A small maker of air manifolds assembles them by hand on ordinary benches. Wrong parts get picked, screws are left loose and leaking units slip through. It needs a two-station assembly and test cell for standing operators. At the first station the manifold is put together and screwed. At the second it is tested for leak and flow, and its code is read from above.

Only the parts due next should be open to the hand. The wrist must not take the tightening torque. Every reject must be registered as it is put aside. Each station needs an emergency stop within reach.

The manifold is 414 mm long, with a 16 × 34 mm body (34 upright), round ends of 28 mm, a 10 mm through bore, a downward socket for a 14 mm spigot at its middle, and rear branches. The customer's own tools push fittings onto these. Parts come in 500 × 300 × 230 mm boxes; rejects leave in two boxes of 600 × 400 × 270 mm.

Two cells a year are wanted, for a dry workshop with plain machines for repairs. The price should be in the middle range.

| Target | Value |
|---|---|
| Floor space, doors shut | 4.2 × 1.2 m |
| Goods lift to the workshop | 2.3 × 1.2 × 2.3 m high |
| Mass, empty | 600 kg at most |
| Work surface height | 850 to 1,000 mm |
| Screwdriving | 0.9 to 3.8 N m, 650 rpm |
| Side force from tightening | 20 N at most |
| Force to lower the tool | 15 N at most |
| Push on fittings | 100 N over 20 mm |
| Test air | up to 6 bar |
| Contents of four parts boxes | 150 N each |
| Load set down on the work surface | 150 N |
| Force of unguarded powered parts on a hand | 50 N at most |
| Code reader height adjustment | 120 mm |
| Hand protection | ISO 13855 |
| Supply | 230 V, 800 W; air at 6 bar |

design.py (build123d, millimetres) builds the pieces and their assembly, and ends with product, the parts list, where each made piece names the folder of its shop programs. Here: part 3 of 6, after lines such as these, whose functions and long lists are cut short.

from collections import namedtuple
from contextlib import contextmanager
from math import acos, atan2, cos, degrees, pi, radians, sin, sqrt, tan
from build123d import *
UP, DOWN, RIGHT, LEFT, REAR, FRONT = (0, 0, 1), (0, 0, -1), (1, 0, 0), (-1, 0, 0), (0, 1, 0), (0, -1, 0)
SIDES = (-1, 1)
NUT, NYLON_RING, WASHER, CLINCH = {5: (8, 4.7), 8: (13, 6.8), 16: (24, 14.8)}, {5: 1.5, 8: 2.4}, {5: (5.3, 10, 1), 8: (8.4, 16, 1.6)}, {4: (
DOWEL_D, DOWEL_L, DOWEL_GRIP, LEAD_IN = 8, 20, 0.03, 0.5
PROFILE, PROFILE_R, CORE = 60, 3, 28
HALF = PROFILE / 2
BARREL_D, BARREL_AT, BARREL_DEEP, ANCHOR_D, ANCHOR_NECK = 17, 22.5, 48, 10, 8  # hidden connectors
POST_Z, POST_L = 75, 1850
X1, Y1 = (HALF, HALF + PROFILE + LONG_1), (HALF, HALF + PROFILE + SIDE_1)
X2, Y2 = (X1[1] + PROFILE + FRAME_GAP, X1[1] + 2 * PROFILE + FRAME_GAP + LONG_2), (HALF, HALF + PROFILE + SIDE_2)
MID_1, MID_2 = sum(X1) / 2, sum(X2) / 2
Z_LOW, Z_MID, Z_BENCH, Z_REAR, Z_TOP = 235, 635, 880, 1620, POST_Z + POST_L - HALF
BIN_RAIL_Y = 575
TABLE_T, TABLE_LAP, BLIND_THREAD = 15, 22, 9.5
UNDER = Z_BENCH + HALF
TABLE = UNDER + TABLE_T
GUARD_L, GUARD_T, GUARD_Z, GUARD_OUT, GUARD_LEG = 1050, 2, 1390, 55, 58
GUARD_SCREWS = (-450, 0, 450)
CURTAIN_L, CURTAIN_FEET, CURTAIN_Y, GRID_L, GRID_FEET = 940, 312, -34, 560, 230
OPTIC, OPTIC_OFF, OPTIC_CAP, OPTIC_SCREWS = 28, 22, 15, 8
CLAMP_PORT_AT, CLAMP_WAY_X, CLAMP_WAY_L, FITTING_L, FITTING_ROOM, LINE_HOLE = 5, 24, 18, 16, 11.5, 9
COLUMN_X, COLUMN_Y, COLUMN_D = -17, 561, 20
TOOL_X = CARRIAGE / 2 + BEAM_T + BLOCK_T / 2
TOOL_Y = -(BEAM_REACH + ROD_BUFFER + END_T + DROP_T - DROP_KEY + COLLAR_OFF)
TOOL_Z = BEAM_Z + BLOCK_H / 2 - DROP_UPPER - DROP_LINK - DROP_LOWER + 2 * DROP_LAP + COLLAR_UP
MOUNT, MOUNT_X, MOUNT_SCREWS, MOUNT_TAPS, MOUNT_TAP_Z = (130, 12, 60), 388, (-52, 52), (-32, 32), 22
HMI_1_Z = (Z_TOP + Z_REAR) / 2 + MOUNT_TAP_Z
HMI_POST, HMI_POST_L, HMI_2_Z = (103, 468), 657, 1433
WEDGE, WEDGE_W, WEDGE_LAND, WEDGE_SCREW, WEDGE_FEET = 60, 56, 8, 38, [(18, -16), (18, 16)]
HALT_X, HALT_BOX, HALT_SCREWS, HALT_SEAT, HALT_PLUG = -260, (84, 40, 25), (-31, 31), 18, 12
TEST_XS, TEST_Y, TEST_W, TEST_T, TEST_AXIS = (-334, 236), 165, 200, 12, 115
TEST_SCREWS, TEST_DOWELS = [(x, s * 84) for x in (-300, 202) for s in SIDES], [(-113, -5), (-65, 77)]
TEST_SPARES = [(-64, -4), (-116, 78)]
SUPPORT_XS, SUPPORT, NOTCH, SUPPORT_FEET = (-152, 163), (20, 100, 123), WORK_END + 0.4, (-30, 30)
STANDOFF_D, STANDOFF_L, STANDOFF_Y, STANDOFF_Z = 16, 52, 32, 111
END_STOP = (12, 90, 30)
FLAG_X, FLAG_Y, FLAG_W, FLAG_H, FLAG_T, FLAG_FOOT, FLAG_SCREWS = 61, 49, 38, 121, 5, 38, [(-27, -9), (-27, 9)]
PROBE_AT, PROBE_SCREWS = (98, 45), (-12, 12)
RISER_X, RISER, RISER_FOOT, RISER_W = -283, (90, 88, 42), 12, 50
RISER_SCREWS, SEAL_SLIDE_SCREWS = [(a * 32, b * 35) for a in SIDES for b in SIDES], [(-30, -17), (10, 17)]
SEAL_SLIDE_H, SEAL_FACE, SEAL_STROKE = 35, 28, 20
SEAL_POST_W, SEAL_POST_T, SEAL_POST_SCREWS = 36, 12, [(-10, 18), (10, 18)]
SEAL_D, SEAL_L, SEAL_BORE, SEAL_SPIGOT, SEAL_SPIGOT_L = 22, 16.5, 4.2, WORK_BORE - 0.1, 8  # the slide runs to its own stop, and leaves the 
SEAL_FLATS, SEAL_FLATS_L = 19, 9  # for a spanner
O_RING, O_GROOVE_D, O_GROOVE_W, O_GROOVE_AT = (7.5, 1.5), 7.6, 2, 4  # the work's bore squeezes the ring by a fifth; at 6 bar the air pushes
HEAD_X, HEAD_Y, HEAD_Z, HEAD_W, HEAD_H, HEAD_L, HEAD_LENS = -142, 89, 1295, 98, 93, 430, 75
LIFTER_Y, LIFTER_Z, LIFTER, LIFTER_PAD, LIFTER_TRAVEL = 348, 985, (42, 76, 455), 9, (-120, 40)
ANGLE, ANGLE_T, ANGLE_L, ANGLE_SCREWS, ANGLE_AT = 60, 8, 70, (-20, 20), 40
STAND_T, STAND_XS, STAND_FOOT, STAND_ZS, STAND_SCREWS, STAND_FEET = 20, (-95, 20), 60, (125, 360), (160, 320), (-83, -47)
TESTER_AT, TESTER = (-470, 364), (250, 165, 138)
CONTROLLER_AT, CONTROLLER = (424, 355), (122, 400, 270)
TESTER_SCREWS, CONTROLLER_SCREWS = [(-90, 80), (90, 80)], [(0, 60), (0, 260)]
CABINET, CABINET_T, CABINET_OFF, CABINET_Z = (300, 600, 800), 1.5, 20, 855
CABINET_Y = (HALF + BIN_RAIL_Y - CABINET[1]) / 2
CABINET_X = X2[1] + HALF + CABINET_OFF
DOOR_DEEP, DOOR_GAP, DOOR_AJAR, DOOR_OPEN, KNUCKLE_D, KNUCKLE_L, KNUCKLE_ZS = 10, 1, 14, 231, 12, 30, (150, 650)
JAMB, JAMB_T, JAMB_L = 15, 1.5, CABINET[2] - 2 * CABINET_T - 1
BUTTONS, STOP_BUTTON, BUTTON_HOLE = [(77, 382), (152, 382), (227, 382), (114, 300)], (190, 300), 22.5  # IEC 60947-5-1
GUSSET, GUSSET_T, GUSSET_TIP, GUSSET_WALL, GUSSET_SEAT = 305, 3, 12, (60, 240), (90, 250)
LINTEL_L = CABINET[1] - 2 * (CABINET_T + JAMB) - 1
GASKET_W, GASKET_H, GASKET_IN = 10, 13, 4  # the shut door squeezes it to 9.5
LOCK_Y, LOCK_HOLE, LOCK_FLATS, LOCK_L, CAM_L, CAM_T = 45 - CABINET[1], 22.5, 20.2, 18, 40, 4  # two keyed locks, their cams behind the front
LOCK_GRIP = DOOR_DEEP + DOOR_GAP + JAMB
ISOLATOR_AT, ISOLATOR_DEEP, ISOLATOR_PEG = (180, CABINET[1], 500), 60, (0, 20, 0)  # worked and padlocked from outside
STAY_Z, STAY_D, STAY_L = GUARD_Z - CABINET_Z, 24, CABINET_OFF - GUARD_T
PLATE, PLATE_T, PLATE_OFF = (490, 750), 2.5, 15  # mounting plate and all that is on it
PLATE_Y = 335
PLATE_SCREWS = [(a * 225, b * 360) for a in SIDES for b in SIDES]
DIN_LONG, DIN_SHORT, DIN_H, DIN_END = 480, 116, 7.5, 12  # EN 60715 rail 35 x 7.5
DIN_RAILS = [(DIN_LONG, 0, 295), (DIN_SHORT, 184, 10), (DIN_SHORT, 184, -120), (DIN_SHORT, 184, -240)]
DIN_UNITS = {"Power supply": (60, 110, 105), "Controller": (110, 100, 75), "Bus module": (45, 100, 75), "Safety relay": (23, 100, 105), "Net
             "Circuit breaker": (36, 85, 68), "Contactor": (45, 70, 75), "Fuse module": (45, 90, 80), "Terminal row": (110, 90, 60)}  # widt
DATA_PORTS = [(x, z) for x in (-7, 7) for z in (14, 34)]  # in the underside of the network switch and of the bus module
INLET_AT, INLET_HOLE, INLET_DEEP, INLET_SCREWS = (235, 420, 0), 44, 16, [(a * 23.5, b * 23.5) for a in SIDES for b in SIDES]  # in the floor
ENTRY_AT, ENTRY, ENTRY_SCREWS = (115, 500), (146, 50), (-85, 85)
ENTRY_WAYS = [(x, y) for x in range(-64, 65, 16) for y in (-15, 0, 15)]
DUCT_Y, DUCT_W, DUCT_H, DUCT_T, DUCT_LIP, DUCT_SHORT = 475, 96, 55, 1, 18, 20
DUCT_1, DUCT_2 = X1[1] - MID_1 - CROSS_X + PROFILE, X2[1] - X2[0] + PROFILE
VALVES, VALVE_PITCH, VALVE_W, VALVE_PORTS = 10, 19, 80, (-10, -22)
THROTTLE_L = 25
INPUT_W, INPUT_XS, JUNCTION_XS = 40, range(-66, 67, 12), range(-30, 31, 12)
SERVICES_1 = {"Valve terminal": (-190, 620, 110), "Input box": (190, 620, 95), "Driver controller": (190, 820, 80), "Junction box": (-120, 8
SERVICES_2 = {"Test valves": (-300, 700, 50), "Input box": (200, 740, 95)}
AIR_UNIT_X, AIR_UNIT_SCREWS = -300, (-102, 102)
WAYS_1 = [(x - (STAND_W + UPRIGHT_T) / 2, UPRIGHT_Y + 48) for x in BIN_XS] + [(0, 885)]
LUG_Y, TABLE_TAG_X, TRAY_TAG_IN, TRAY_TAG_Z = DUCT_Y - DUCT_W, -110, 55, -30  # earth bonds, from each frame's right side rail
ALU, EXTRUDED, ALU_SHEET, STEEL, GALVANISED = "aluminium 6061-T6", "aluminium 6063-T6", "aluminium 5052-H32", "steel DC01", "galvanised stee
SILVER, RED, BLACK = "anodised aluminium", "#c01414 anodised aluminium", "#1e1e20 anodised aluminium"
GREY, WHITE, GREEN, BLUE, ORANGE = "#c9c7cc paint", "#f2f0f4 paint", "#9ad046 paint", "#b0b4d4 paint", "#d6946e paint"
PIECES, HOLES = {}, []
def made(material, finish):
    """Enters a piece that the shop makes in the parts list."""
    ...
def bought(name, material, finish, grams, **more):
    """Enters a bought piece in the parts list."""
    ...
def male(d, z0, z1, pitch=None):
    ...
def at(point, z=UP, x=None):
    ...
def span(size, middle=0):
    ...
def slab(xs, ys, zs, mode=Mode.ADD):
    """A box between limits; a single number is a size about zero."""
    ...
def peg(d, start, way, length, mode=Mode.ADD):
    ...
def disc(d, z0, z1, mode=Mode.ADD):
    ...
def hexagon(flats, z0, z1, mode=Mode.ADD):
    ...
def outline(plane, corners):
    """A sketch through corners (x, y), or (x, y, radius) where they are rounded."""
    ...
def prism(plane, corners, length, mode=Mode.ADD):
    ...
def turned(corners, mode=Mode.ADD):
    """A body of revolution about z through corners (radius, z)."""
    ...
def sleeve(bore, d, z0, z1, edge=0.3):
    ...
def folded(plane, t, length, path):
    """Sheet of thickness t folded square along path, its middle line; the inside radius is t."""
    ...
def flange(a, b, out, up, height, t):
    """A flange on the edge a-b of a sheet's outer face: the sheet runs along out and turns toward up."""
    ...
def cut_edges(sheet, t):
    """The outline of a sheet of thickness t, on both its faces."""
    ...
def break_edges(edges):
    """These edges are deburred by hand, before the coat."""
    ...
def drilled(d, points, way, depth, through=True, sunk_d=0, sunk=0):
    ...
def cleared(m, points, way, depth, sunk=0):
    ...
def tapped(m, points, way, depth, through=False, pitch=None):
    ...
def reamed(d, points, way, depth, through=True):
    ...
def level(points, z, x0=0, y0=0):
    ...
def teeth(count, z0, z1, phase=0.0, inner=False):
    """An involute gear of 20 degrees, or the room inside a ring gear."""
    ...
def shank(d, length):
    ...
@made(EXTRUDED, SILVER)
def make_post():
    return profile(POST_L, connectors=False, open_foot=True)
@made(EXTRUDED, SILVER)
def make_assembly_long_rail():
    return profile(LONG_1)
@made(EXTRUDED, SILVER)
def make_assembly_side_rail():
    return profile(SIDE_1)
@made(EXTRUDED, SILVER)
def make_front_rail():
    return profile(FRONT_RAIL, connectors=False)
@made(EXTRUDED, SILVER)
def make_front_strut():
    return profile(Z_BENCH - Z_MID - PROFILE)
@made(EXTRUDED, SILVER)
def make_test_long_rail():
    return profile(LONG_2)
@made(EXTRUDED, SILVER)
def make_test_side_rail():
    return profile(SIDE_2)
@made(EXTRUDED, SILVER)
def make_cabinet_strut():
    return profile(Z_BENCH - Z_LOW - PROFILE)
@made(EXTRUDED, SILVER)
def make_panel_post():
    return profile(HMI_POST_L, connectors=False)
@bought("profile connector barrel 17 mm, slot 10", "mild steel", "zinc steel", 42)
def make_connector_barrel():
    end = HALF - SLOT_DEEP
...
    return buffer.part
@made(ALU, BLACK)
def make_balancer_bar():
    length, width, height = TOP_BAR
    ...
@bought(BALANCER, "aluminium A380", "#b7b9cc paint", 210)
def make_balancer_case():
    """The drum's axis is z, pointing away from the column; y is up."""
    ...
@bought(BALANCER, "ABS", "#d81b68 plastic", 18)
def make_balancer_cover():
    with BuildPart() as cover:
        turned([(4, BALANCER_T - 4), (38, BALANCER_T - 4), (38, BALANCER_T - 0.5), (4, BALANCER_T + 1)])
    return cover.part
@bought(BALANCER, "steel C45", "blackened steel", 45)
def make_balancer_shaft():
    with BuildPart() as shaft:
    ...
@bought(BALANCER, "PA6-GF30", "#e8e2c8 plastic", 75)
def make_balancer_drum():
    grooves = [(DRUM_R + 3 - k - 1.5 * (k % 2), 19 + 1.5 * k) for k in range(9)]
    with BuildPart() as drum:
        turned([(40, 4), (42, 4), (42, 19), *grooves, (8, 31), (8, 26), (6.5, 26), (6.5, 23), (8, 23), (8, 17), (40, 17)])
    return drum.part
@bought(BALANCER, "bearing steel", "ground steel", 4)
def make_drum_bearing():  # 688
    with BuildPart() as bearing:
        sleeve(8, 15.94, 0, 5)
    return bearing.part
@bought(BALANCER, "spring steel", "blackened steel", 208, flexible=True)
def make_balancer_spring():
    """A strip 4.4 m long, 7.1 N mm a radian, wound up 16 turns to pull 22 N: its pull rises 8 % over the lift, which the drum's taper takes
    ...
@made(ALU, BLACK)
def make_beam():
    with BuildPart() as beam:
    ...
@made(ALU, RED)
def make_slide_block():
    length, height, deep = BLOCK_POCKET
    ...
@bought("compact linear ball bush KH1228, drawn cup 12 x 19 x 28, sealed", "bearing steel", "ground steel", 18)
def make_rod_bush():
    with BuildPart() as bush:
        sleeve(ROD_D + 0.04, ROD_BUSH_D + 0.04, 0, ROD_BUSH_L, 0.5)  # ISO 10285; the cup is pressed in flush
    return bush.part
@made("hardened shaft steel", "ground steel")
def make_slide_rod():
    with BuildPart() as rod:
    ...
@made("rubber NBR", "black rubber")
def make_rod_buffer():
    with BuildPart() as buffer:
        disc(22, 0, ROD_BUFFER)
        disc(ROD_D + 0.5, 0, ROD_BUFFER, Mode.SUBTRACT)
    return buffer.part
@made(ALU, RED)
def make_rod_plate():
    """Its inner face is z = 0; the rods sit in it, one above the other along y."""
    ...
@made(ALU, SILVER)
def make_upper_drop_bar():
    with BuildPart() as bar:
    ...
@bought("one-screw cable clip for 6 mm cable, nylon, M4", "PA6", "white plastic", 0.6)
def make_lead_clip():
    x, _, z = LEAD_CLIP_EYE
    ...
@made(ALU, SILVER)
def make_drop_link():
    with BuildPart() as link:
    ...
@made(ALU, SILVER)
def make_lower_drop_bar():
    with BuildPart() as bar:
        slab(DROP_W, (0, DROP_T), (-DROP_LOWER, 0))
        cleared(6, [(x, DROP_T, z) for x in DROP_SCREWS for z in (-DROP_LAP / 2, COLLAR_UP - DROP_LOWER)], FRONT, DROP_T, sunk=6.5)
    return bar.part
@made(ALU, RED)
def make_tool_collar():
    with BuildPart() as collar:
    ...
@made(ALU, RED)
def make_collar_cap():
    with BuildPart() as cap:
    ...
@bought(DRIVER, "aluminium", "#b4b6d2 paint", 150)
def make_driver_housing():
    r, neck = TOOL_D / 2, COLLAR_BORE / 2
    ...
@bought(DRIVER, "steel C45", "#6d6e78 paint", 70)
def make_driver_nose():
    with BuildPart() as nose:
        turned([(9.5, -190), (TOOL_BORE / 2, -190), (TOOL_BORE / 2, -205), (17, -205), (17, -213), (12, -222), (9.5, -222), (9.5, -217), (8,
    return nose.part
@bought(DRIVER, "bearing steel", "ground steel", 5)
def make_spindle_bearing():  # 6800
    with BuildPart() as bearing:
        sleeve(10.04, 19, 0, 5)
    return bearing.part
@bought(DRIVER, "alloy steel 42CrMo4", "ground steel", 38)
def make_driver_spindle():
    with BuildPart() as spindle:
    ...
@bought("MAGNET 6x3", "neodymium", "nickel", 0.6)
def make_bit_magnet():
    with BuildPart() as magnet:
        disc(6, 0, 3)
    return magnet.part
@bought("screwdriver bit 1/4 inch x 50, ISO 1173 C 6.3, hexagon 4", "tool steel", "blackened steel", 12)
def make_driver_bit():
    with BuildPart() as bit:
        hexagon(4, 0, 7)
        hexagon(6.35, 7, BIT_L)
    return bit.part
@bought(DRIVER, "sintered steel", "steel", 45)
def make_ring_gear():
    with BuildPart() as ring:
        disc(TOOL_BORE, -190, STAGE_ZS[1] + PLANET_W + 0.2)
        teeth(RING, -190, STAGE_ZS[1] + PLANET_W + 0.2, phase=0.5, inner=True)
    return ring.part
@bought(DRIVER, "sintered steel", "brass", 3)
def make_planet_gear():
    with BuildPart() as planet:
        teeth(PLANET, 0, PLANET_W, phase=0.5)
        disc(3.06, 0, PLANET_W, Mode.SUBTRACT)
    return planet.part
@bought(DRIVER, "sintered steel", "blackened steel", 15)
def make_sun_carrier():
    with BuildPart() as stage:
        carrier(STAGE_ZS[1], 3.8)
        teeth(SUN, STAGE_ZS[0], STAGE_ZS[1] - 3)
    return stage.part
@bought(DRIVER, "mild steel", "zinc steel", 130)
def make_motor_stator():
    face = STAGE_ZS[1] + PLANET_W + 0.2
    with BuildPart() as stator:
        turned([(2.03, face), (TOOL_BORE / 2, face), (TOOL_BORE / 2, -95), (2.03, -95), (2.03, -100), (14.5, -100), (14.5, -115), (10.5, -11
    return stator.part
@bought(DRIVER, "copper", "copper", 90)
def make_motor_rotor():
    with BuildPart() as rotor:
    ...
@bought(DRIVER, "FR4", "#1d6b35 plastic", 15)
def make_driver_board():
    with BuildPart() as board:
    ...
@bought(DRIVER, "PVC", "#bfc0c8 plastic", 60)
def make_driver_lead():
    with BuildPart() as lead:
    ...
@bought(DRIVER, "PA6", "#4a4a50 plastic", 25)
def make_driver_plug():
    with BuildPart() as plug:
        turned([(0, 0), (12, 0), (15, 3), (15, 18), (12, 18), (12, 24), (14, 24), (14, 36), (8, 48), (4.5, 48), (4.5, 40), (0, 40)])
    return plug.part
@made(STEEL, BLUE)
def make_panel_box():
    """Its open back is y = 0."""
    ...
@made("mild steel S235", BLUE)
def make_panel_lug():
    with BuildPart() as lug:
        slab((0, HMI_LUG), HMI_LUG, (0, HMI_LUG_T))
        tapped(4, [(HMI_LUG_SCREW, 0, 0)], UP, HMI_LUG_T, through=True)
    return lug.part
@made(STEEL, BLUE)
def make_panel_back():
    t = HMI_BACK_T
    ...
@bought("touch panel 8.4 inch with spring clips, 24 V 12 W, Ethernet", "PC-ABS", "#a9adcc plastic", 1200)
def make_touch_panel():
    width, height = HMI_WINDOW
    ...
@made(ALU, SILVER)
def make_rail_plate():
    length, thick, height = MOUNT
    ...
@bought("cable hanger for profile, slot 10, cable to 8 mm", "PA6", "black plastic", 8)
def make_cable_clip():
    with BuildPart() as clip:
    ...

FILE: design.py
@made(ALU, SILVER)
def make_post_gusset():
    with BuildPart() as gusset:
        prism(Plane.XZ.offset(-WEDGE_W / 2), [(0, 0), (WEDGE, 0), (WEDGE, WEDGE_LAND), (WEDGE_LAND, WEDGE), (0, WEDGE)], WEDGE_W)
        cleared(8, [(40, 0, WEDGE_SCREW)], LEFT, 40, sunk=30)
        tapped(6, level(WEDGE_FEET, 0), UP, 17)
    return gusset.part


# ---------------------------------------------------------------- test fixture

@made(ALU, "#f4f4f4 anodised aluminium")
def make_test_plate():
    with BuildPart() as plate:
        slab(TEST_XS, TEST_W, (0, TEST_T))
        fillet(plate.edges().filter_by(Axis.Z), 3)
        cleared(8, level(TEST_SCREWS + TEST_SPARES, TEST_T), DOWN, TEST_T, sunk=8.5)
        reamed(DOWEL_D - DOWEL_GRIP, level(TEST_DOWELS, TEST_T), DOWN, TEST_T)  # in one pass with the table
        tapped(6, level(RISER_SCREWS, TEST_T, RISER_X), DOWN, TEST_T, through=True)
        tapped(5, level(FLAG_SCREWS, TEST_T, FLAG_X, FLAG_Y), DOWN, TEST_T, through=True)
        tapped(3, [(PROBE_AT[0], PROBE_AT[1] + y, TEST_T) for y in PROBE_SCREWS], DOWN, TEST_T, through=True)
        cleared(6, [(x, y, 0) for x in SUPPORT_XS for y in SUPPORT_FEET], UP, TEST_T, sunk=6.5)
    return plate.part


@made(ALU, "#e2dae4 anodised aluminium")
def make_support():
    thick, width, height = SUPPORT
    with BuildPart() as support:
        with BuildSketch(Plane.YZ):
            add(outline(Plane.XY, both_halves([(width / 2, 0), (width / 2, height, 4)])))
            with Locations((0, TEST_AXIS + NOTCH / 2)):
                SlotCenterToCenter(NOTCH, NOTCH, rotation=90, mode=Mode.SUBTRACT)
        extrude(amount=thick / 2, both=True)
        tapped(6, [(thick / 2, s * STANDOFF_Y, STANDOFF_Z) for s in SIDES], LEFT, thick, through=True)
        tapped(6, [(0, y, 0) for y in SUPPORT_FEET], UP, 17)
    return support.part


@made(ALU, SILVER)
def make_standoff():
    with BuildPart() as standoff:
        sleeve(0, STANDOFF_D, 0, STANDOFF_L, LEAD_IN)
        cleared(6, [(0, 0, STANDOFF_L)], DOWN, STANDOFF_L)
    return standoff.part


@made(ALU, SILVER)
def make_end_stop():
    thick, length, height = END_STOP
    with BuildPart() as stop:
        slab((0, thick), length, height)
        cleared(6, [(thick, s * STANDOFF_Y, 0) for s in SIDES], LEFT, thick, sunk=6.5)
        tapped(SEAL_M, [(thick, 0, TEST_AXIS - STANDOFF_Z)], LEFT, thick, through=True)
    return stop.part


SEAL_M, SEAL_STUD = 10, 12
SEAL_NOSE = [(SEAL_D / 2, 0), (SEAL_D / 2, SEAL_L), (SEAL_SPIGOT / 2, SEAL_L), (SEAL_SPIGOT / 2, SEAL_L + SEAL_SPIGOT_L - 1.5), (SEAL_SPIGOT / 2 - 0.8, SEAL_L + SEAL_SPIGOT_L)]
SEAL_THREAD, SEAL_RELIEF = [(SEAL_M / 2 - 0.8, -SEAL_STUD), (SEAL_M / 2, 0.8 - SEAL_STUD)], (SEAL_M - 1.6, 2)


@made("stainless steel 303", "stainless steel")
def make_seal_head():
    with BuildPart() as head:
        turned([(0, -SEAL_STUD), *SEAL_THREAD, (SEAL_M / 2, -SEAL_RELIEF[1]), (SEAL_RELIEF[0] / 2, -SEAL_RELIEF[1]), (SEAL_RELIEF[0] / 2, 0), *SEAL_NOSE, (0, SEAL_NOSE[-1][1])])
        low, high = span(O_GROOVE_W, SEAL_L + O_GROOVE_AT)
        turned([(O_GROOVE_D / 2, low), (SEAL_D / 2, low), (SEAL_D / 2, high), (O_GROOVE_D / 2, high)], Mode.SUBTRACT)
        for side in SIDES:
            slab(SEAL_D, (side * SEAL_FLATS / 2, side * SEAL_D), (SEAL_L - SEAL_FLATS_L, SEAL_L), Mode.SUBTRACT)
        drilled(SEAL_BORE, [(0, 0, SEAL_NOSE[-1][1])], DOWN, SEAL_NOSE[-1][1] + SEAL_STUD)
        tapped(5, [(0, 0, -SEAL_STUD)], UP, 6)
    return head.part

PIECES["Seal head"]["threads"] = male(SEAL_M, -SEAL_STUD, -SEAL_RELIEF[1])


def make_o_ring():
    bore, cord = O_RING
    with BuildPart() as ring:
        Torus((bore + cord) / 2, cord / 2)
    return ring.part


def push_in(length):
    with BuildPart() as fitting:
        shank(5, 4)
        hexagon(9, 0, 8)
        disc(8.5, 8, length)
        disc(2.5, -4, length, Mode.SUBTRACT)
        disc(4.1, length - 11, length, Mode.SUBTRACT)
    return fitting.part


@bought("push-in fitting M5, tube 4, straight", "brass", "nickel", 4, threads=male(5, -4, 0))
def make_tube_fitting():
    return push_in(FITTING_L)


@bought("one-way throttle fitting M5, tube 4, straight, meter-in, fixed orifice 0.25", "brass", "nickel", 7, threads=male(5, -4, 0))
def make_throttle_fitting():
    """It meters the air that goes in, as these cylinders start with both sides vented; the air leaves freely, so they stop at once."""
    return push_in(THROTTLE_L)


@made(ALU, SILVER)
def make_riser():
    length, width, height = RISER
    with BuildPart() as riser:
        slab(length, width, (0, RISER_FOOT))
        slab(length, RISER_W, (0, height))
        cleared(6, level(RISER_SCREWS, RISER_FOOT), DOWN, RISER_FOOT)
        cleared(5, level(SEAL_SLIDE_SCREWS, 0), UP, height, sunk=20)
    return riser.part


SEAL_SLIDE = "air slide table, guided cylinder 20 x 20, 188 N at 6 bar, with two reed switches"
SEAL_PORTS = [(-32, RISER_W / 2, 12), (-4, RISER_W / 2, 12)]


@bought(SEAL_SLIDE, "aluminium", "aluminium", 260)
def make_seal_cylinder():
    with BuildPart() as body:
        slab((-42, SEAL_FACE - 8), RISER_W, (0, 24))
        chamfer(body.edges().filter_by(Axis.X), 1)
        prism(Plane.YZ.offset(-42), both_halves([(8, 24), (11, 29)]), SEAL_FACE + 34)
        for x, z in ((-31, 7), (SEAL_STROKE - 31, 15)):
            slab((-42, SEAL_FACE), (-RISER_W / 2, 2 - RISER_W / 2), (z, z + 3), Mode.SUBTRACT)  # sensor groove
            slab(span(18, x), span(4, -RISER_W / 2), (z, z + 3))  # reed switch
        peg(20, (-36, 0, 12), RIGHT, 10 + SEAL_STROKE, Mode.SUBTRACT)
        peg(8.1, (-30, 0, 12), RIGHT, 60, Mode.SUBTRACT)
        tapped(5, level(SEAL_SLIDE_SCREWS, 0), UP, 10)
        tapped(5, SEAL_PORTS, FRONT, 6)
    return body.part


@bought(SEAL_SLIDE, "aluminium", "aluminium", 150)
def make_seal_table():
    with BuildPart() as table:
        slab((-40, SEAL_FACE), RISER_W, (24.5, SEAL_SLIDE_H))
        slab((SEAL_FACE - 8, SEAL_FACE), RISER_W, (2, SEAL_SLIDE_H))
        prism(Plane.YZ.offset(-42), both_halves([(8.06, 24), (11.09, 29.05)]), SEAL_FACE + 34, Mode.SUBTRACT)
        peg(19.9, (-36, 0, 12), RIGHT, 10)
        peg(8, (-30, 0, 12), RIGHT, SEAL_FACE + 25)
        drilled(4.2, [(x, s * 18, SEAL_SLIDE_H) for x in (-28, 8) for s in SIDES], DOWN, 6)
        tapped(5, [(SEAL_FACE, y, z) for y, z in SEAL_POST_SCREWS], LEFT, 8, through=True)
    return table.part


@made(ALU, SILVER)
def make_seal_post():
    axis = TEST_AXIS - RISER[2]
    with BuildPart() as post:
        slab((0, SEAL_POST_T), SEAL_POST_W, (6, axis))
        peg(SEAL_POST_W, (0, 0, axis), RIGHT, SEAL_POST_T)
        cleared(5, [(SEAL_POST_T, y, z) for y, z in SEAL_POST_SCREWS], LEFT, SEAL_POST_T, sunk=7)
        tapped(SEAL_M, [(SEAL_POST_T, 0, axis)], LEFT, SEAL_POST_T, through=True)
    return post.part


@made("stainless steel 304", "stainless steel")
def make_back_stop():
    m = FLAG_T / 2
    with BuildPart() as stop:
        folded(Plane.XZ, FLAG_T, FLAG_W, [(-FLAG_FOOT, m), (-m, m), (-m, FLAG_H)])
        fillet(stop.edges().filter_by(Axis.X).group_by(Axis.Z)[-1], 5)
        cleared(5, level(FLAG_SCREWS, FLAG_T), DOWN, FLAG_T)
    return stop.part


@bought("photoelectric sensor, miniature block, diffuse, 24 V 0.5 W", "PBT-GF30", "#b0b0b4 plastic", 20)
def make_test_sensor():
    with BuildPart() as sensor:
        slab(12, 34, (0, 22))
        fillet(sensor.edges().filter_by(Axis.Z), 2)
        disc(9, 22, 24)
        cleared(3, [(0, y, 22) for y in PROBE_SCREWS], DOWN, 22)
    return sensor.part


# ---------------------------------------------------------------- beam head and instruments

@made(ALU, SILVER)
def make_head_stand():
    (left, right), (knee, top) = STAND_XS, STAND_ZS
    with BuildPart() as stand:
        prism(Plane.XZ.offset(-STAND_T), [(left, 0), (left + STAND_FOOT, 0), (left + STAND_FOOT, knee, 12), (right, knee, 3), (right, top, 3), (left, top, 3)], STAND_T)
        cleared(6, [(0, STAND_T, z) for z in STAND_SCREWS], FRONT, STAND_T, sunk=10)
        tapped(6, [(x, STAND_T / 2, 0) for x in STAND_FEET], UP, 17)
    return stand.part


HEIGHT_SLIDE = "height slide 76 x 42, travel 160, self-locking lead screw Tr10 x 2, set with a key"
LIFTER_SEAT = HEAD_Z - ANGLE_AT - LIFTER_Z
LIFTER_NUT, LIFTER_LEAD = 70, 2


@bought(HEIGHT_SLIDE, "aluminium", "aluminium", 2300)
def make_height_column():
    thick, width, height = LIFTER
    way = (LIFTER_SEAT + LIFTER_TRAVEL[0] - LIFTER_NUT / 2, LIFTER_SEAT + LIFTER_TRAVEL[1] + LIFTER_NUT / 2)
    with BuildPart() as column:
        for z0, z1, proud in ((0, 20, 4), (20, height - 22, 0), (height - 22, height, 2)):
            with BuildSketch(Plane.XY.offset(z0)):
                RectangleRounded(thick + 2 * proud, width + 2 * proud, 15 + proud)
            extrude(amount=z1 - z0)
        with Locations((0, 0, height / 2 - 1)):
            with GridLocations(thick, width - 34, 2, 2):
                Box(6, 5, height - 42, mode=Mode.SUBTRACT)  # grooves of the section
        with Locations((0, 0, 11)):
            with GridLocations(thick + 2, width - 10, 2, 2):
                Cylinder(5, 22)  # bosses of the foot's screws
        slab(28, 34, way, Mode.SUBTRACT)
        slab((0, thick), 16, way, Mode.SUBTRACT)
        disc(10.06, 0, height - 10, Mode.SUBTRACT)
        disc(20.2, 6, 14, Mode.SUBTRACT)
        tapped(6, [(0, width / 2, TABLE + z - LIFTER_Z) for z in STAND_SCREWS], FRONT, 12)
    return column.part


@bought(HEIGHT_SLIDE, "steel C45", "steel", 290)
def make_height_screw():
    with BuildPart() as screw:
        disc(10, 0, LIFTER[2] - 12)
        disc(20, 6.05, 13.95)
        hexagon(6, 0, 6, Mode.SUBTRACT)
    return screw.part


@bought(HEIGHT_SLIDE, "aluminium", "#55565c paint", 330)
def make_height_carriage():
    face = LIFTER[0] / 2 + LIFTER_PAD
    with BuildPart() as carriage:
        slab(27.9, 33.9, LIFTER_NUT)
        slab((0, face), 15.8, LIFTER_NUT)
        slab((LIFTER[0] / 2 + 0.3, face), ANGLE_L - 10, LIFTER_NUT)
        disc(10.06, *span(LIFTER_NUT), Mode.SUBTRACT)
        tapped(6, [(face, y, 0) for y in ANGLE_SCREWS], LEFT, LIFTER_PAD - 0.3, through=True)
    return carriage.part


@made(EXTRUDED, SILVER)
def make_head_angle():
    with BuildPart() as angle:
        slab((0, ANGLE), ANGLE_L, (0, ANGLE_T))
        slab((0, ANGLE_T), ANGLE_L, (0, ANGLE))
        cleared(6, [(ANGLE_AT, y, 0) for y in ANGLE_SCREWS], UP, ANGLE_T)
        cleared(6, [(0, y, ANGLE_AT) for y in ANGLE_SCREWS], RIGHT, ANGLE_T)
    return angle.part


BEAM_HEAD = "scanning head with red pilot beam, code reader, 24 V 30 W"


@bought(BEAM_HEAD, "aluminium", "#c6bfc9 paint", 4200)
def make_beam_head():
    with BuildPart() as head:
        slab(HEAD_W, (0, 110), (0, HEAD_H))
        chamfer(head.edges(), 4)
        prism(Plane.YZ.offset(2 - HEAD_W / 2), [(100, 0), (HEAD_L, 0), (HEAD_L, 55), (215, 55), (186, HEAD_H), (100, HEAD_H)], HEAD_W - 4)
        tapped(6, [(ANGLE_AT - HEAD_W / 2, LIFTER_Y - HEAD_Y + y, 0) for y in ANGLE_SCREWS], UP, 10)
    return head.part


@bought(BEAM_HEAD, "aluminium", "black paint", 300)
def make_head_lens():
    with BuildPart() as lens:
        turned([(0, 0), (44, 0), (44, -22), (40, -26), (34, -26), (34, -20), (0, -23)])
    return lens.part


@bought("leak and flow tester, pressure decay, with precision regulator, 24 V 40 W", "aluminium", "#9c9ca2 paint", 4000)
def make_leak_tester():
    width, depth, height = TESTER
    with BuildPart() as tester:
        for y0, y1, sunk in ((0, 22, 0), (22, depth - 8, 1.5), (depth - 8, depth, 0)):  # front bezel, cover, rear bezel
            x, top = width / 2 - sunk, height - sunk
            prism(Plane.XZ.offset(-y1), both_halves([(x, 0, 6), (x, top, 6)]), y1 - y0)
        slab(width - 12, (0, 3), (6, height - 6), Mode.SUBTRACT)
        slab((-112, -35), (0, 3), (14, height - 14))  # regulator panel
        with Locations((-73.5, 0, height - 22)):
            with GridLocations(8, 0, 8, 1):
                Box(3, 4, 9, mode=Mode.SUBTRACT)  # vents
        peg(36, (-82, 0, 82), FRONT, 18)
        peg(20, (-55, 0, 42), FRONT, 14)
        slab((5, 112), (1, 3), (78, 120))  # display
        slab((-22, 2), (0, 3), (22, 58))  # keys
        peg(36, (40, 3, 40), FRONT, 4)
        for z in (28, 50):
            peg(14, (92, 3, z), FRONT, 5)  # result lamps
        peg(40, (-45, depth, 105), REAR, 45)  # fine filter
        tapped(6, level(TESTER_SCREWS, 0), UP, 17)
    return tester.part


@bought("controller of the scanning head, 230 V 150 W", "mild steel", BLUE, 7500)
def make_head_controller():
    width, depth, height = CONTROLLER
    with BuildPart() as controller:
        slab(width, (0, depth), (0, height))
        fillet(controller.edges().filter_by(Axis.Y), 2)
        tapped(6, level(CONTROLLER_SCREWS, 0), UP, 17)
    return controller.part


# ---------------------------------------------------------------- cabinet

CABINET_BOLTS = [(x - CABINET_OFF, y - CABINET_Y) for x in GUSSET_SEAT for y in (HALF, BIN_RAIL_Y)]
PLATE_FRAME = at((CABINET_T + PLATE_OFF, PLATE_Y, CABINET[2] / 2), RIGHT, REAR)
SPACER_FEET = [spot(PLATE_FRAME, (x, y, -PLATE_OFF - CABINET_T)) for x, y in PLATE_SCREWS]
STAY, INLET, ISOLATOR = (0, HALF - CABINET_Y, STAY_Z), at(INLET_AT, DOWN, RIGHT), at(ISOLATOR_AT, REAR, RIGHT)


@made("mild steel S235", GREY)
def make_cabinet_gusset():
    t, e = GUSSET_T, 2 * GUSSET_T
    with BuildPart() as gusset:
        prism(Plane.XZ.offset(-t), [(e, -e), (e, -GUSSET), (GUSSET_TIP, -GUSSET), (GUSSET, -GUSSET_TIP), (GUSSET, -e)], t)
        flange((e, 0, -e), (e, 0, -GUSSET), LEFT, REAR, PROFILE, t)
        flange((e, 0, -e), (GUSSET, 0, -e), UP, REAR, PROFILE, t)
        break_edges(cut_edges(gusset, t).filter_by(lambda edge: edge.center().length > PROFILE + e))  # all but the corner's relief
        cleared(8, [(0, HALF, -z) for z in GUSSET_WALL], RIGHT, t)
        cleared(8, [(x, HALF, 0) for x in GUSSET_SEAT], DOWN, t)
    return gusset.part


@made(STEEL, ORANGE)
def make_cabinet_shell():
    (depth, width, height), t = CABINET, CABINET_T
    with BuildPart() as shell:
        folded(Plane.XY.offset(height / 2), t, height - 2 * t, [(depth, t / 2), (t / 2, t / 2), (t / 2, width - t / 2), (depth, width - t / 2)])
        break_edges(cut_edges(shell, t).group_by(Axis.X)[-1])
        drilled(BUTTON_HOLE, [(x, 0, z) for x, z in [*BUTTONS, STOP_BUTTON]], REAR, t)
        cleared(6, [*SPACER_FEET, STAY], RIGHT, t)
        drilled(BUTTON_HOLE, [ISOLATOR_AT], FRONT, t)
        drilled(4, [spot(ISOLATOR, ISOLATOR_PEG)], FRONT, t)
    return shell.part


def square_tube(length):
    with BuildPart() as tube:
        slab(JAMB, JAMB, (0, length))
        slab(JAMB - 2 * JAMB_T, JAMB - 2 * JAMB_T, (0, length), Mode.SUBTRACT)
    return tube.part


@made("mild steel S235", ORANGE)
def make_cabinet_post():  # stiffens the open edges for the hinges, the locks and the stop button
    return square_tube(JAMB_L)


@made("mild steel S235", ORANGE)
def make_cabinet_lintel():  # with the posts, the land of the door's gasket
    return square_tube(LINTEL_L)


def cabinet_end():
    depth, width, _ = CABINET
    prism(Plane.XY, [(0, 0, 2 * CABINET_T), (depth, 0), (depth, width), (0, width, 2 * CABINET_T)], CABINET_T)


@made(STEEL, ORANGE)
def make_cabinet_roof():
    with BuildPart() as roof:
        cabinet_end()
        break_edges(roof.edges().group_by(Axis.Z)[-1])
    return roof.part


@made(STEEL, ORANGE)
def make_cabinet_floor():
    with BuildPart() as floor:
        cabinet_end()
        break_edges(floor.edges().group_by(Axis.Z)[0])
        slab(span(ENTRY[0], ENTRY_AT[0]), span(ENTRY[1], ENTRY_AT[1]), (0, CABINET_T), Mode.SUBTRACT)
        cleared(8, level(CABINET_BOLTS, 0), UP, CABINET_T)
        drilled(INLET_HOLE, [INLET_AT], UP, CABINET_T)
        cleared(4, [spot(INLET, p) for p in level(INLET_SCREWS, 0)], UP, CABINET_T)
        cleared(5, [(ENTRY_AT[0] + x, ENTRY_AT[1], 0) for x in ENTRY_SCREWS], UP, CABINET_T)
    return floor.part


@made(STEEL, ORANGE)
def make_cabinet_door():
    """Its rim lies on x = 0 and its hinged edge on y = 0."""
    (_, width, height), t = CABINET, CABINET_T
    ys, zs = (2 * t - width, -2 * t), (2 * t, height - 2 * t)
    with BuildPart() as door:
        slab((DOOR_DEEP - t, DOOR_DEEP), ys, zs)
        for side, y, z in zip(SIDES, ys, zs):
            flange((DOOR_DEEP, y, zs[0]), (DOOR_DEEP, y, zs[1]), (0, side, 0), LEFT, DOOR_DEEP, t)
            flange((DOOR_DEEP, ys[0], z), (DOOR_DEEP, ys[1], z), (0, 0, side), LEFT, DOOR_DEEP, t)
        break_edges(cut_edges(door, t).group_by(Axis.X)[0])
        with BuildSketch(Plane.YZ.offset(DOOR_DEEP)):
            with Locations([(LOCK_Y, z) for z in KNUCKLE_ZS]):
                Circle(LOCK_HOLE / 2)
            with Locations((LOCK_Y, height / 2)):
                Rectangle(LOCK_FLATS, height, mode=Mode.INTERSECT)
        extrude(amount=-t, mode=Mode.SUBTRACT)
    return door.part

@bought("self-adhesive door gasket 10 x 13, closed-cell, 2.8 m", "EPDM foam", "#b87c5a rubber", 55)
def make_door_gasket():
    _, width, height = CABINET
    with BuildPart() as gasket:
        for inset, mode in ((GASKET_IN, Mode.ADD), (GASKET_IN + GASKET_W, Mode.SUBTRACT)):
            slab((-GASKET_H, 0), (inset - width, -inset), (inset, height - inset), mode)
    return gasket.part


def sector(r, z0, z1, angle, mode=Mode.ADD):
    """A quarter-turn's lug, or the room in which it turns; it begins on +x."""
    revolve(outline(Plane.XZ, [(0, z0), (r, z0), (r, z1), (0, z1)]), Axis.Z, angle, mode=mode)


DOOR_LOCK = "quarter-turn cabinet lock for a 3 mm double-bit key, flush, with O-ring, hole 22.5 x 20.2, cam 40"


@bought(DOOR_LOCK, "zinc", ORANGE, 32, threads=male(22, -LOCK_L, -1))
def make_lock_housing():
    with BuildPart() as housing:
        disc(22, -LOCK_L, 0)
        slab(22, LOCK_FLATS - 0.2, (-LOCK_L, 0), Mode.INTERSECT)
        turned([(0, 0), (14, 0), (14, 0.5), (12, 1.5), (0, 1.5)])
        disc(12.1, -LOCK_L, 0, Mode.SUBTRACT)
        disc(15.1, -8, 1.5, Mode.SUBTRACT)
        sector(8.6, -15.1, -11.9, 180, Mode.SUBTRACT)
    return housing.part


@bought(DOOR_LOCK, "zinc", ORANGE, 20)
def make_lock_insert():
    end = 0.2 - LOCK_GRIP - CAM_T
    with BuildPart() as insert:
        disc(12, -LOCK_GRIP, -8)
        disc(15, -8, -5)
        disc(3, -5, 1)
        slab(10, 2, (-5, 0))  # the key's two bits bear here
        sector(8.5, -15, -12, 90)
        slab(8, 8, (end, -LOCK_GRIP))
        tapped(5, [(0, 0, end)], UP, 10)
    return insert.part


@bought(DOOR_LOCK, "mild steel", "zinc steel", 8)
def make_lock_ring():
    with BuildPart() as ring:
        hexagon(27, 0, 4)
        tapped(22, [(0, 0, 0)], UP, 4, through=True)
    return ring.part


@bought(DOOR_LOCK, "mild steel", "zinc steel", 24)
def make_lock_cam():
    with BuildPart() as cam:
        prism(Plane.YZ.offset(-10), both_halves([(10, -CAM_T), (10, -2), (5, 0)]), CAM_L + 10)  # its bevels draw the door in
        slab(8.1, 8.1, (-CAM_T, 0), Mode.SUBTRACT)
    return cam.part


DOOR_HINGE = "weld-on lift-off hinge 12 x 60, pin 7"


@bought(DOOR_HINGE, "mild steel S235", ORANGE, 32)
def make_hinge_pin_half():
    with BuildPart() as half:
        disc(KNUCKLE_D - 1, -KNUCKLE_L, 0)
        slab((-7, -1), (-KNUCKLE_D / 2, -2), (-KNUCKLE_L, 0))
        sleeve(0, 7, -1, KNUCKLE_L - 8, 1)
    return half.part


@bought(DOOR_HINGE, "mild steel S235", ORANGE, 20)
def make_hinge_eye_half():
    with BuildPart() as half:
        disc(KNUCKLE_D - 1, 0, KNUCKLE_L)
        slab((1, 7), (-KNUCKLE_D / 2, -2), (0, KNUCKLE_L))
        disc(7.1, 0, KNUCKLE_L - 6, Mode.SUBTRACT)
    return half.part


@made(ALU, SILVER)
def make_cabinet_stay():
    with BuildPart() as stay:
        sleeve(0, STAY_D, 0, STAY_L, LEAD_IN)
        cleared(6, [(0, 0, STAY_L)], DOWN, STAY_L)
    return stay.part


@bought("push button head 22 mm, flush, lit 24 V", "PA6", "#c9976e plastic", 22, threads=male(22, -14, -1))
def make_push_button():  # it works the contact block behind it
    with BuildPart() as button:
        turned([(0, -14), (11, -14), (11, 0), (15, 0), (15, 11, 1.5), (11.5, 11), (11.5, 10), (0, 10)])
    return button.part


@bought("emergency stop head 22 mm, 50 mm mushroom, twist release", "PA6", "#c9785a plastic", 55, threads=male(22, -14, -1))
def make_emergency_stop():  # it latches, and opens both contacts of the block behind it
    with BuildPart() as button:
        turned([(0, -14), (11, -14), (11, 0), (31, 0), (31, 6, 1.5), (14, 6), (14, 12), (24, 12), (24, 22, 4), (0, 24)])
    return button.part


@bought("contact block with ring nut for 22 mm heads, two contacts, 24 V 3 A", "PA6", "black plastic", 25)
def make_contact_block():
    with BuildPart() as block:
        disc(30, 0, 14)
        slab(30, 30, (14, 42))
        tapped(22, [(0, 0, 0)], UP, 13.5, through=True)
    return block.part


@bought("hexagon standoff M6 x 15, tapped through", "mild steel", "zinc steel", 9)
def make_plate_spacer():
    with BuildPart() as spacer:
        hexagon(13, 0, PLATE_OFF)
        tapped(6, [(0, 0, 0)], UP, PLATE_OFF, through=True)
    return spacer.part


def din_screws(length, x, y):
    return [(x + s * (length / 2 - DIN_END), y) for s in SIDES]


@made(STEEL, ORANGE)
def make_mounting_plate():
    with BuildPart() as plate:
        slab(*PLATE, (0, PLATE_T))
        fillet(plate.edges().filter_by(Axis.Z), 5)
        cleared(6, level(PLATE_SCREWS, PLATE_T), DOWN, PLATE_T)
        drilled(CLINCH[5][0], [p for rail in DIN_RAILS for p in level(din_screws(*rail), PLATE_T)], DOWN, PLATE_T)
    return plate.part


def din_rail(length):
    with BuildPart() as rail:
        prism(Plane.YZ.offset(-length / 2), both_halves([(13.5, 0), (13.5, DIN_H - 1), (17.5, DIN_H - 1), (17.5, DIN_H), (12.5, DIN_H), (12.5, 1)]), length)
        cleared(5, level(din_screws(length, 0, 0), 1), DOWN, 1)
    return rail.part


@bought("top-hat rail EN 60715, 35 x 7.5 x 480", "mild steel", "zinc steel", 170)
def make_long_din_rail():
    return din_rail(DIN_LONG)


@bought("top-hat rail EN 60715, 35 x 7.5 x 116", "mild steel", "zinc steel", 42)
def make_short_din_rail():
    return din_rail(DIN_SHORT)


def din_unit(name, ports=()):
    """A unit that snaps onto the rail, whose lips lie under z = 0; its terminals are on the shoulders."""
    width, height, depth = DIN_UNITS[name]
    with BuildPart() as unit:
        prism(Plane.YZ.offset(-width / 2), both_halves([(17.5, 0), (17.5, -1), (16.9, -1), (16.9, -1.5), (18.5, -4), (height / 2, -4), (height / 2, depth - 20), (height / 2 - 15, depth - 20), (height / 2 - 15, depth)]), width)
        with Locations((0, 0, depth - 20)):
            with GridLocations(11, height - 15, int(width // 11), 2):
                Cylinder(2.5, 8, mode=Mode.SUBTRACT)
        for x, z in ports:
            slab(span(12, x), (-height / 2, 1 - height / 2), span(10, z), Mode.SUBTRACT)
    return unit.part


@bought("DIN rail power supply 230 V to 24 V 10 A 240 W", "aluminium", "aluminium", 900)
def make_power_supply():
    return din_unit("Power supply")


@bought("electronic fuse module, 24 V, four channels of 1 to 6 A", "PA6 V0", "#9a9c98 plastic", 170)
def make_fuse_module():
    return din_unit("Fuse module")


@bought("programmable controller 24 V 12 W, 24 inputs, 16 outputs, fieldbus", "PC-ABS V0", "#4d5560 plastic", 420)
def make_controller():
    return din_unit("Controller")


@bought("fieldbus master module 24 V 3 W, 4 ports", "PC-ABS V0", "#4d5560 plastic", 180)
def make_bus_module():
    return din_unit("Bus module", DATA_PORTS)


@bought("safety relay, two channels, manual or automatic reset, 24 V 2 W, contacts 6 A", "PA6 V0", "#e8c81a plastic", 190)
def make_safety_relay():
    return din_unit("Safety relay")


@bought("Ethernet switch, 5 ports, 24 V 3 W", "PC-ABS V0", "#2c6e58 plastic", 170)
def make_network_switch():
    return din_unit("Network switch", DATA_PORTS)


MAIN_SWITCH = "main switch disconnector for a 22.5 mm hole, padlockable, shrouded terminals, 2 poles, 230 V 25 A"


@bought(MAIN_SWITCH, "PA6 V0", "#8a8d92 plastic", 130)
def make_isolator():
    with BuildPart() as body:
        disc(34, 0, 14)
        slab(48, 56, (14, ISOLATOR_DEEP))
        tapped(22, [(0, 0, 0)], UP, 13.5, through=True)
    return body.part


@bought(MAIN_SWITCH, "PA6 V0", "#e8c81a plastic", 30, threads=male(22, -14, -1))
def make_isolator_plate():
    with BuildPart() as plate:
        slab(64, 64, (0, 6))
        fillet(plate.edges().filter_by(Axis.Z), 6)
        disc(22, -14, 0)
        peg(3.8, ISOLATOR_PEG, DOWN, CABINET_T)  # against turning
        slab((14, 28), (-9, -5.5), (6, 24))  # the padlock goes through this eye and the handle's, when it is off
        peg(7, (21, -9, 17), REAR, 4, Mode.SUBTRACT)
        disc(10.1, -12, 6, Mode.SUBTRACT)
        sector(9.1, 0.9, 4.1, 180, Mode.SUBTRACT)
    return plate.part


@bought(MAIN_SWITCH, "PA6 V0", "#b83028 plastic", 14)
def make_isolator_handle():  # it snaps over the contacts in the body behind it
    with BuildPart() as handle:
        slab(56, 10, (6.3, 26))
        fillet(handle.edges().filter_by(Axis.Y).group_by(Axis.Z)[-1], 5)
        disc(10, -11.9, 7)
        sector(9, 1, 4, 90)
        peg(7, (21, -5, 17), REAR, 10, Mode.SUBTRACT)
    return handle.part


@bought("circuit breaker (resettable fuse) with 30 mA earth-leakage trip, 2 poles, 230 V C6 A", "PA6 V0", "#e6e6e0 plastic", 220)
def make_circuit_breaker():
    return din_unit("Circuit breaker")


@bought("contactor 230 V 9 A, mirror contacts, coil 24 V 3 W", "PA6 V0", "#8a8d92 plastic", 290)
def make_contactor():
    return din_unit("Contactor")


@bought("terminal block, 21 finger-safe three-level terminals with earth, 2.5 mm2, 500 V 20 A", "PA6 V0", "#9a9c98 plastic", 380)
def make_terminal_row():
    return din_unit("Terminal row")


@bought("mains inlet IEC 60309, flanged, 230 V 16 A, two poles and earth", "PA6 V0", "#2a58a8 plastic", 110)
def make_mains_inlet():
    with BuildPart() as inlet:
        slab(62, 62, (0, 8))
        fillet(inlet.edges().filter_by(Axis.Z), 6)
        disc(INLET_HOLE - 1, -INLET_DEEP, 0)
        sleeve(43.5, 47.5, 8, 45)
        with Locations((0, 0, 26)):
            with PolarLocations(8.5, 3, 90):
                Cylinder(2.5, 36)
        tapped(4, level(INLET_SCREWS, 0), UP, 8, through=True)
    return inlet.part


@bought("earth stud M6, weld-on, with cable lug, toothed washer and nut", "mild steel S235", "copper", 7)
def make_earth_stud():
    with BuildPart() as stud:
        disc(12, 0, 3)
        teeth(20, 3, 4)
        hexagon(10, 4, 9)
        disc(6, 9, 14)
    return stud.part


@bought("earth lug for T-slot profile, M6, with toothed washer that cuts the anodising", "brass", "tin", 4)
def make_earth_lug():
    with BuildPart() as lug:
        teeth(32, 0, 2)
        slab((0, 20), 6, (0, 2))
        cleared(6, [(0, 0, 2)], DOWN, 2)
    return lug.part


@bought("earth lug M5, with toothed washer that cuts the coating", "brass", "tin", 2)
def make_earth_tag():
    with BuildPart() as tag:
        teeth(22, 0, 2)
        slab((0, 16), 5, (0, 2))
        cleared(5, [(0, 0, 2)], DOWN, 2)
    return tag.part


@bought("cable entry plate with strain relief grommets, 27 ways, IP54", "PA6", "black plastic", 100)
def make_entry_plate():
    with BuildPart() as plate:
        slab(ENTRY[0] + 40, ENTRY[1] + 14, (-12, 0))
        fillet(plate.edges().filter_by(Axis.Z), 6)
        drilled(9, level(ENTRY_WAYS, 0), DOWN, 12)
        tapped(5, [(x, 0, 0) for x in ENTRY_SCREWS], DOWN, 12, through=True)
    return plate.part


# ---------------------------------------------------------------- services under the tables

def duct_screws(length):
    return [(x, s * (DUCT_W + DUCT_LIP) / 2) for x in span(length - PROFILE) for s in SIDES]


def cable_tray(length):
    m = DUCT_T / 2
    with BuildPart() as tray:
        folded(Plane.YZ, DUCT_T, length - DUCT_SHORT, both_halves([(DUCT_W / 2 + DUCT_LIP, -m), (DUCT_W / 2 - m, -m), (DUCT_W / 2 - m, m - DUCT_H)]))
        break_edges(cut_edges(tray, DUCT_T))
        cleared(6, level(duct_screws(length), 0), DOWN, DUCT_T)
        cleared(5, [(length / 2 - TRAY_TAG_IN, -DUCT_W / 2, TRAY_TAG_Z)], REAR, DUCT_T)
    return tray.part


@made(GALVANISED, "zinc steel")
def make_short_cable_tray():
    return cable_tray(DUCT_1)


@made(GALVANISED, "zinc steel")
def make_long_cable_tray():
    return cable_tray(DUCT_2)


@bought("edge protector strip for 1 mm sheet, adhesive-lined, 180 long", "PVC", "black plastic", 6)
def make_edge_guard():
    """It lies round the end of a tray, whose cut edge is x = 0."""
    x, low = DUCT_W / 2, -DUCT_H
    with BuildPart() as guard:
        for out, xs, mode in ((1.5, (-7, 1.5), Mode.ADD), (0, (-7, 0), Mode.SUBTRACT)):
            inner = DUCT_T + out
            corner = (x - inner, low + inner) if out else (x - inner, low + inner, DUCT_T)
            prism(Plane.YZ.offset(xs[0]), both_halves([(x + out, low - out, 2 * DUCT_T + out), (x + out, -10), (x - inner, -10), corner]), xs[1] - xs[0], mode)
    return guard.part


def hung_case(half, width, height):
    """A case that hangs under z = 0 by two lugs."""
    slab(2 * half + 16, 24, (-4, 0))
    slab(2 * half - 22, width, (-height, 0))
    cleared(5, [(s * half, 0, 0) for s in SIDES], DOWN, 4)


def valve_xs(count):
    return [(k - (count - 1) / 2) * VALVE_PITCH for k in range(count)]


def valve_block(half, count):
    with BuildPart() as block:
        hung_case(half, VALVE_W, 30)
        for x in valve_xs(count):
            slab(span(VALVE_PITCH - 2, x), VALVE_W - 6, (-55, -30))
        drilled(4.2, [(x, -VALVE_W / 2, z) for x in valve_xs(count) for z in VALVE_PORTS], REAR, 6)
    return block.part


@bought("valve terminal, five 5/2 bistable and five 5/3 exhaust-centre solenoid valves, three supply zones, fieldbus, 24 V 10 W, push-in 4 mm, five outlets plugged", "aluminium", "aluminium", 1300)
def make_valve_terminal():
    return valve_block(SERVICES_1["Valve terminal"][2], VALVES)


@bought("valve terminal, one 5/3 exhaust-centre and one 2/2 solenoid valve, fieldbus, 24 V 3 W, push-in 4 mm", "aluminium", "aluminium", 420)
def make_test_valves():
    return valve_block(SERVICES_2["Test valves"][2], 2)


def socket_box(name, xs):
    with BuildPart() as box:
        hung_case(SERVICES_1[name][2], INPUT_W, 30)
        for x in xs:
            peg(9, (x, -INPUT_W / 2, -18), FRONT, 8)
    return box.part


@bought("fieldbus input box, 12 sockets M8 of two inputs each, 24 V 2 W, IP67", "PA6-GF30", "#30343a plastic", 330)
def make_input_box():
    return socket_box("Input box", INPUT_XS)


@bought("passive junction box, 6 sockets M8 of two signals each, 24 V, IP67", "PA6-GF30", "#30343a plastic", 150)
def make_junction_box():
    return socket_box("Junction box", JUNCTION_XS)


@bought("screwdriver controller, 230 V in, 18 to 30 V out, 400 VA, 12 A peak, torque shut-off", "mild steel", "#3a3488 paint", 1300)
def make_driver_controller():
    with BuildPart() as case:
        hung_case(SERVICES_1["Driver controller"][2], 117, 66)
        peg(14, (-40, -58.5, -35), FRONT, 12)  # M12 socket of the tool
        peg(20, (0, -58.5, -35), FRONT, 12)  # torque knob
        slab((22, 58), (-68, -58.5), (-28, -16))  # seven signal terminals
    return case.part


@bought("air service unit G1/4: lockable valve, filter regulator, soft-start dump valve 24 V 2 W, pressure switch", "aluminium", "#aeb4ba paint", 1400)
def make_air_unit():
    with BuildPart() as unit:
        slab(224, 40, (-4, 0))
        slab(70, 40, (-50, -4))
        for x in (-63, -21, 21, 63):
            slab(span(40, x), 46, (-105, -50))
        peg(24, (-90, 0, -78), RIGHT, 180)
        peg(12, (-90, 0, -78), LEFT, 24)  # plug for the works' air hose
        peg(36, (-21, 0, -105), DOWN, 70)  # filter bowl
        peg(40, (-21, 23, -78), REAR, 18)  # gauge
        peg(28, (-63, 23, -78), REAR, 20)  # shut-off knob
        cleared(6, [(x, 0, 0) for x in AIR_UNIT_SCREWS], DOWN, 4)
    return unit.part


# ---------------------------------------------------------------- putting it together: each call places copies and adds a step to the order

PLACES, BODIES, STEPS = {}, {"frame": []}, [[]]
JOINS, JOINTS, STOPS, LOOPS, COUPLES, DRIVES, CABLES, GROUPS = [], [], [], [], [], [], [], []
REAMED_TOGETHER = []
WORLD, BENCH_1, BENCH_2 = Pos(0, 0, 0), Pos(MID_1, 0, TABLE), Pos(MID_2, 0, TABLE)
ARM = Pos(MID_1 + COLUMN_X, COLUMN_Y, 0)
TOOL = ARM * Pos(TOOL_X, TOOL_Y, TOOL_Z)
TEST = BENCH_2 * Pos(0, TEST_Y, TEST_T)
CASE = Pos(CABINET_X, CABINET_Y, CABINET_Z)
HMI_FRAMES = Pos(MID_1 + MOUNT_X, Y1[1] - HALF - MOUNT[1], HMI_1_Z), Pos(MID_2 + HMI_POST[0], HMI_POST[1] - HALF, HMI_2_Z)
CLIP = Pos(MID_1 + WAYS_1[-1][0], Y1[1] - HALF, Z_REAR)
HALT_FRAMES = [at((middle + HALT_X, 0, Z_BENCH), FRONT, RIGHT) for middle in (MID_1, MID_2)]
STANDARDS = {"Cap": "ISO4762", "Button": "ISO7380", "Set": "ISO4026", "Nut": "ISO4032", "Lock nut": "ISO7040", "Clinch nut": "CLINCH", "Washer": "ISO7089"}

PIECES["Dowel"] = {"bought": f"ISO2338 {DOWEL_D}x{DOWEL_L}"}
PIECES["O ring"] = {"bought": f"ORING {O_RING[0]}x{O_RING[1]}", "material": "rubber NBR"}


def copy(name, place, body="frame"):
    PLACES.setdefault(name, []).append(place)
    BODIES.setdefault(body, []).append(f"{name}-{len(PLACES[name])}")
    return BODIES[body][-1]


def step(names, way=UP, travel=80, then=None, **how):
    """The copies come in along way; then is a further move, where that way is not open to the outside."""
    moves = {"path": [list(Vector(way) * travel), *map(list, then)]} if then else {"from": list(way), "travel": travel}
    STEPS[-1].append({"put": names, **moves, **how})
    return names


def put(name, place, way=UP, travel=80, body="frame", **how):
    return step([copy(name, place, body)], way, travel, **how)[0]


@contextmanager
def group(name, way=UP, travel=150, then=None):
    """What is put inside is built aside, and then comes in as one."""
    GROUPS.append(name)
    name = f"{name} {GROUPS.count(name)}"
    STEPS.append([])
    yield
    steps = STEPS.pop()
    STEPS[-1].append({"group": name, "steps": steps})
    step(["@" + name], way, travel, then)


def screws(kind, d, length, frame, seats, out, body="frame", then=None):
    """Those in the arm, the clamps and the slides are set with threadlocker. It would craze the lids, whose screws have a lock nut or a nylon patch."""
    name = f"{kind} screw M{d}x{length}"
    PIECES[name] = {"bought": f"{STANDARDS[kind]} M{d}x{length}"}
    return step([copy(name, frame * at(seat, out), body) for seat in seats], heading(frame, out), length + 25, then)


def nuts(kind, d, frame, seats, out, body="frame", travel=20):
    """Nuts of any kind, or their washers."""
    PIECES[f"{kind} M{d}"] = {"bought": f"{STANDARDS[kind]} M{d}"}
    return step([copy(f"{kind} M{d}", frame * at(seat, out), body) for seat in seats], heading(frame, out), travel)


def clinch_nuts(d, sheet, frame, seats, out):
    JOINS.extend([nut, sheet, "press"] for nut in nuts("Clinch nut", d, frame, seats, out))


def fittings(kind, frame, ports, out, body="frame"):
    step([copy(f"{kind} fitting", frame * at(port, out), body) for port in ports], heading(frame, out), 20)


def hammer_nuts(d, frame, points, out, along):
    way = heading(frame, out)
    for point in points:
        put("Hammer nut" if d == 6 else "Large hammer nut", frame * at(point, out, along), way, 20, turn={"at": spot(frame, point), "axis": way, "angle": 90})


@contextmanager
def on_slots(kind, d, length, grip, frame, points, out, along, then=None):
    """Hammer nuts go into the slots at these points, then what is put inside, then its screws."""
    hammer_nuts(d, frame, points, out, along)
    yield
    screws(kind, d, length, frame, [Vector(p) + Vector(out) * grip for p in points], out, then=then)


def joint(name, kind, on, frame, axis, **more):
    """A joint that moves the body of the same name."""
    JOINTS.append({"name": name, "type": kind, "on": on, "moves": name, "at": tuple(frame.position), "axis": heading(frame, axis), **more})


def stop(name, value, *between):
    STOPS.append({"joint": name, "at": value, "between": between})


def drive(name, by, rated, peak, speed):
    DRIVES.append({"joint": name, "by": by, "rated": rated, "peak": peak, "speed": speed, "brake": False})


def rail(name, start, end, ends, way, travel, hidden=DOWN, slots=None):
    """A rail between two centre lines. Its anchors slide along the slots of ends, and set screws on the side hidden draw them tight."""
    along = Vector(end) - Vector(start)
    length, frame = along.length - PROFILE, at(Vector(start) + along.normalized() * HALF, along, hidden)
    with group(name.lower(), way, travel):
        bar = put(name, frame)
        seats = (BARREL_AT, length - BARREL_AT)
        step([copy("Connector barrel", frame * at((0, 0, z), RIGHT, UP)) for z in seats], hidden, 60)
        anchors = [put("Connector anchor", at(spot(frame, (0, 0, z)), along * s, slots or way), (along * -s).normalized(), 45) for z, s in ((0, 1), (length, -1))]
        screws("Set", 8, 10, frame, [(ANCHOR_NECK / 2 + 10, 0, z) for z in seats], RIGHT)
    JOINS.extend([anchor, other, "clamp"] for anchor, other in zip(anchors, ends) if other)  # a hammer head drawn against the slot's lips
    return bar, anchors


def from_top(z):
    return Z_TOP + 2 * PROFILE - z


def optic_unit(name, cap, length, feet, frame, wall):
    ends = [copy(cap, frame * at((OPTIC_OFF + OPTIC / 2, 0, s * length / 2), (0, 0, s), RIGHT)) for s in SIDES]
    step([copy(name, frame), *ends], heading(frame, RIGHT))
    screws("Button", 5, 10, frame, [(-wall, 0, z) for z in optic_screws(feet)], LEFT)


def stand_posts(xs, ys):
    """Four posts on their feet; the front ones carry the light curtain."""
    posts = {}
    for x, inward in zip(xs, (1, -1)):
        for y in ys:
            with group("post", UP, 100):
                posts[x, y] = put("Post", Pos(x, y, POST_Z))
                put("Foot sleeve", Pos(x, y, POST_Z), DOWN)
                with group("foot", DOWN):
                    put("Levelling foot", Pos(x, y, 0))
                    nuts("Nut", 16, WORLD, [(x, y, POST_Z - 3 - 14.8)], UP, travel=90)
                if y == HALF:
                    frame = at((x - inward * HALF, 0, GUARD_Z), (0, 0, inward), (inward, 0, 0))
                    points = [(0, HALF, z) for z in GUARD_SCREWS]
                    if x == X2[1]:
                        hammer_nuts(6, frame, [points.pop(1)], LEFT, UP)  # takes the cabinet's stay as well
                    with on_slots("Button", 6, 12, GUARD_T, frame, points, LEFT, UP):
                        put("Curtain guard", frame, (-inward, 0, 0))
                    optic_unit("Light curtain", "Curtain cap", CURTAIN_L, CURTAIN_FEET, frame * Pos(0, CURTAIN_Y, 0), GUARD_T)
    return posts


def between(name, posts, a, b, z, hidden=DOWN):
    return rail(name, (*a, z), (*b, z), (posts[a], posts[b]), UP, from_top(z), hidden)[0]


def wall(name, strips, a, b, low, high):
    """A panel between two posts and two rails, with a glazing strip on each edge."""
    along = Vector(b) - Vector(a)
    frame = at((Vector(*a, low) + Vector(*b, high)) / 2, along.cross(Vector(UP)), along)
    with group(name.lower(), UP, from_top(low)):
        put(name, frame)
        for strip, size, across, run in zip(strips, (along.length, high - low), (RIGHT, REAR), (REAR, RIGHT)):
            for out in (Vector(across), -Vector(across)):
                put(strip, frame * at(out * (size - PROFILE) / 2, run, out), heading(frame, out), 30)


def end_cap(bar, point, out):
    JOINS.append([put("End cap", at(point, out, REAR), out, 30), bar, "press"])


def table_top(name, middle, points, ways):
    frame = Pos(middle, 0, UNDER)
    with on_slots("Cap", 8, 16, TABLE_T - 9, frame, level([p for p in points if p[1] == HALF], 0), UP, RIGHT):
        with on_slots("Cap", 8, 16, TABLE_T - 9, frame, level([p for p in points if p[1] != HALF], 0), UP, REAR):
            put(name, frame, UP, from_top(UNDER))
    step([copy("Table grommet", frame * Pos(*way, 0)) for way in ways], UP, 30)


def earth_lug(x):
    seat = at((x + HALF, LUG_Y, Z_BENCH), RIGHT, DOWN)
    with on_slots("Button", 6, 12, 2, seat, [(0, 0, 0)], UP, REAR):
        put("Earth lug", seat, RIGHT)
    tag = at((x + TABLE_TAG_X, LUG_Y, UNDER), DOWN, RIGHT)
    put("Earth tag", tag, DOWN)
    screws("Button", 5, 10, tag, [(0, 0, 2)], UP)
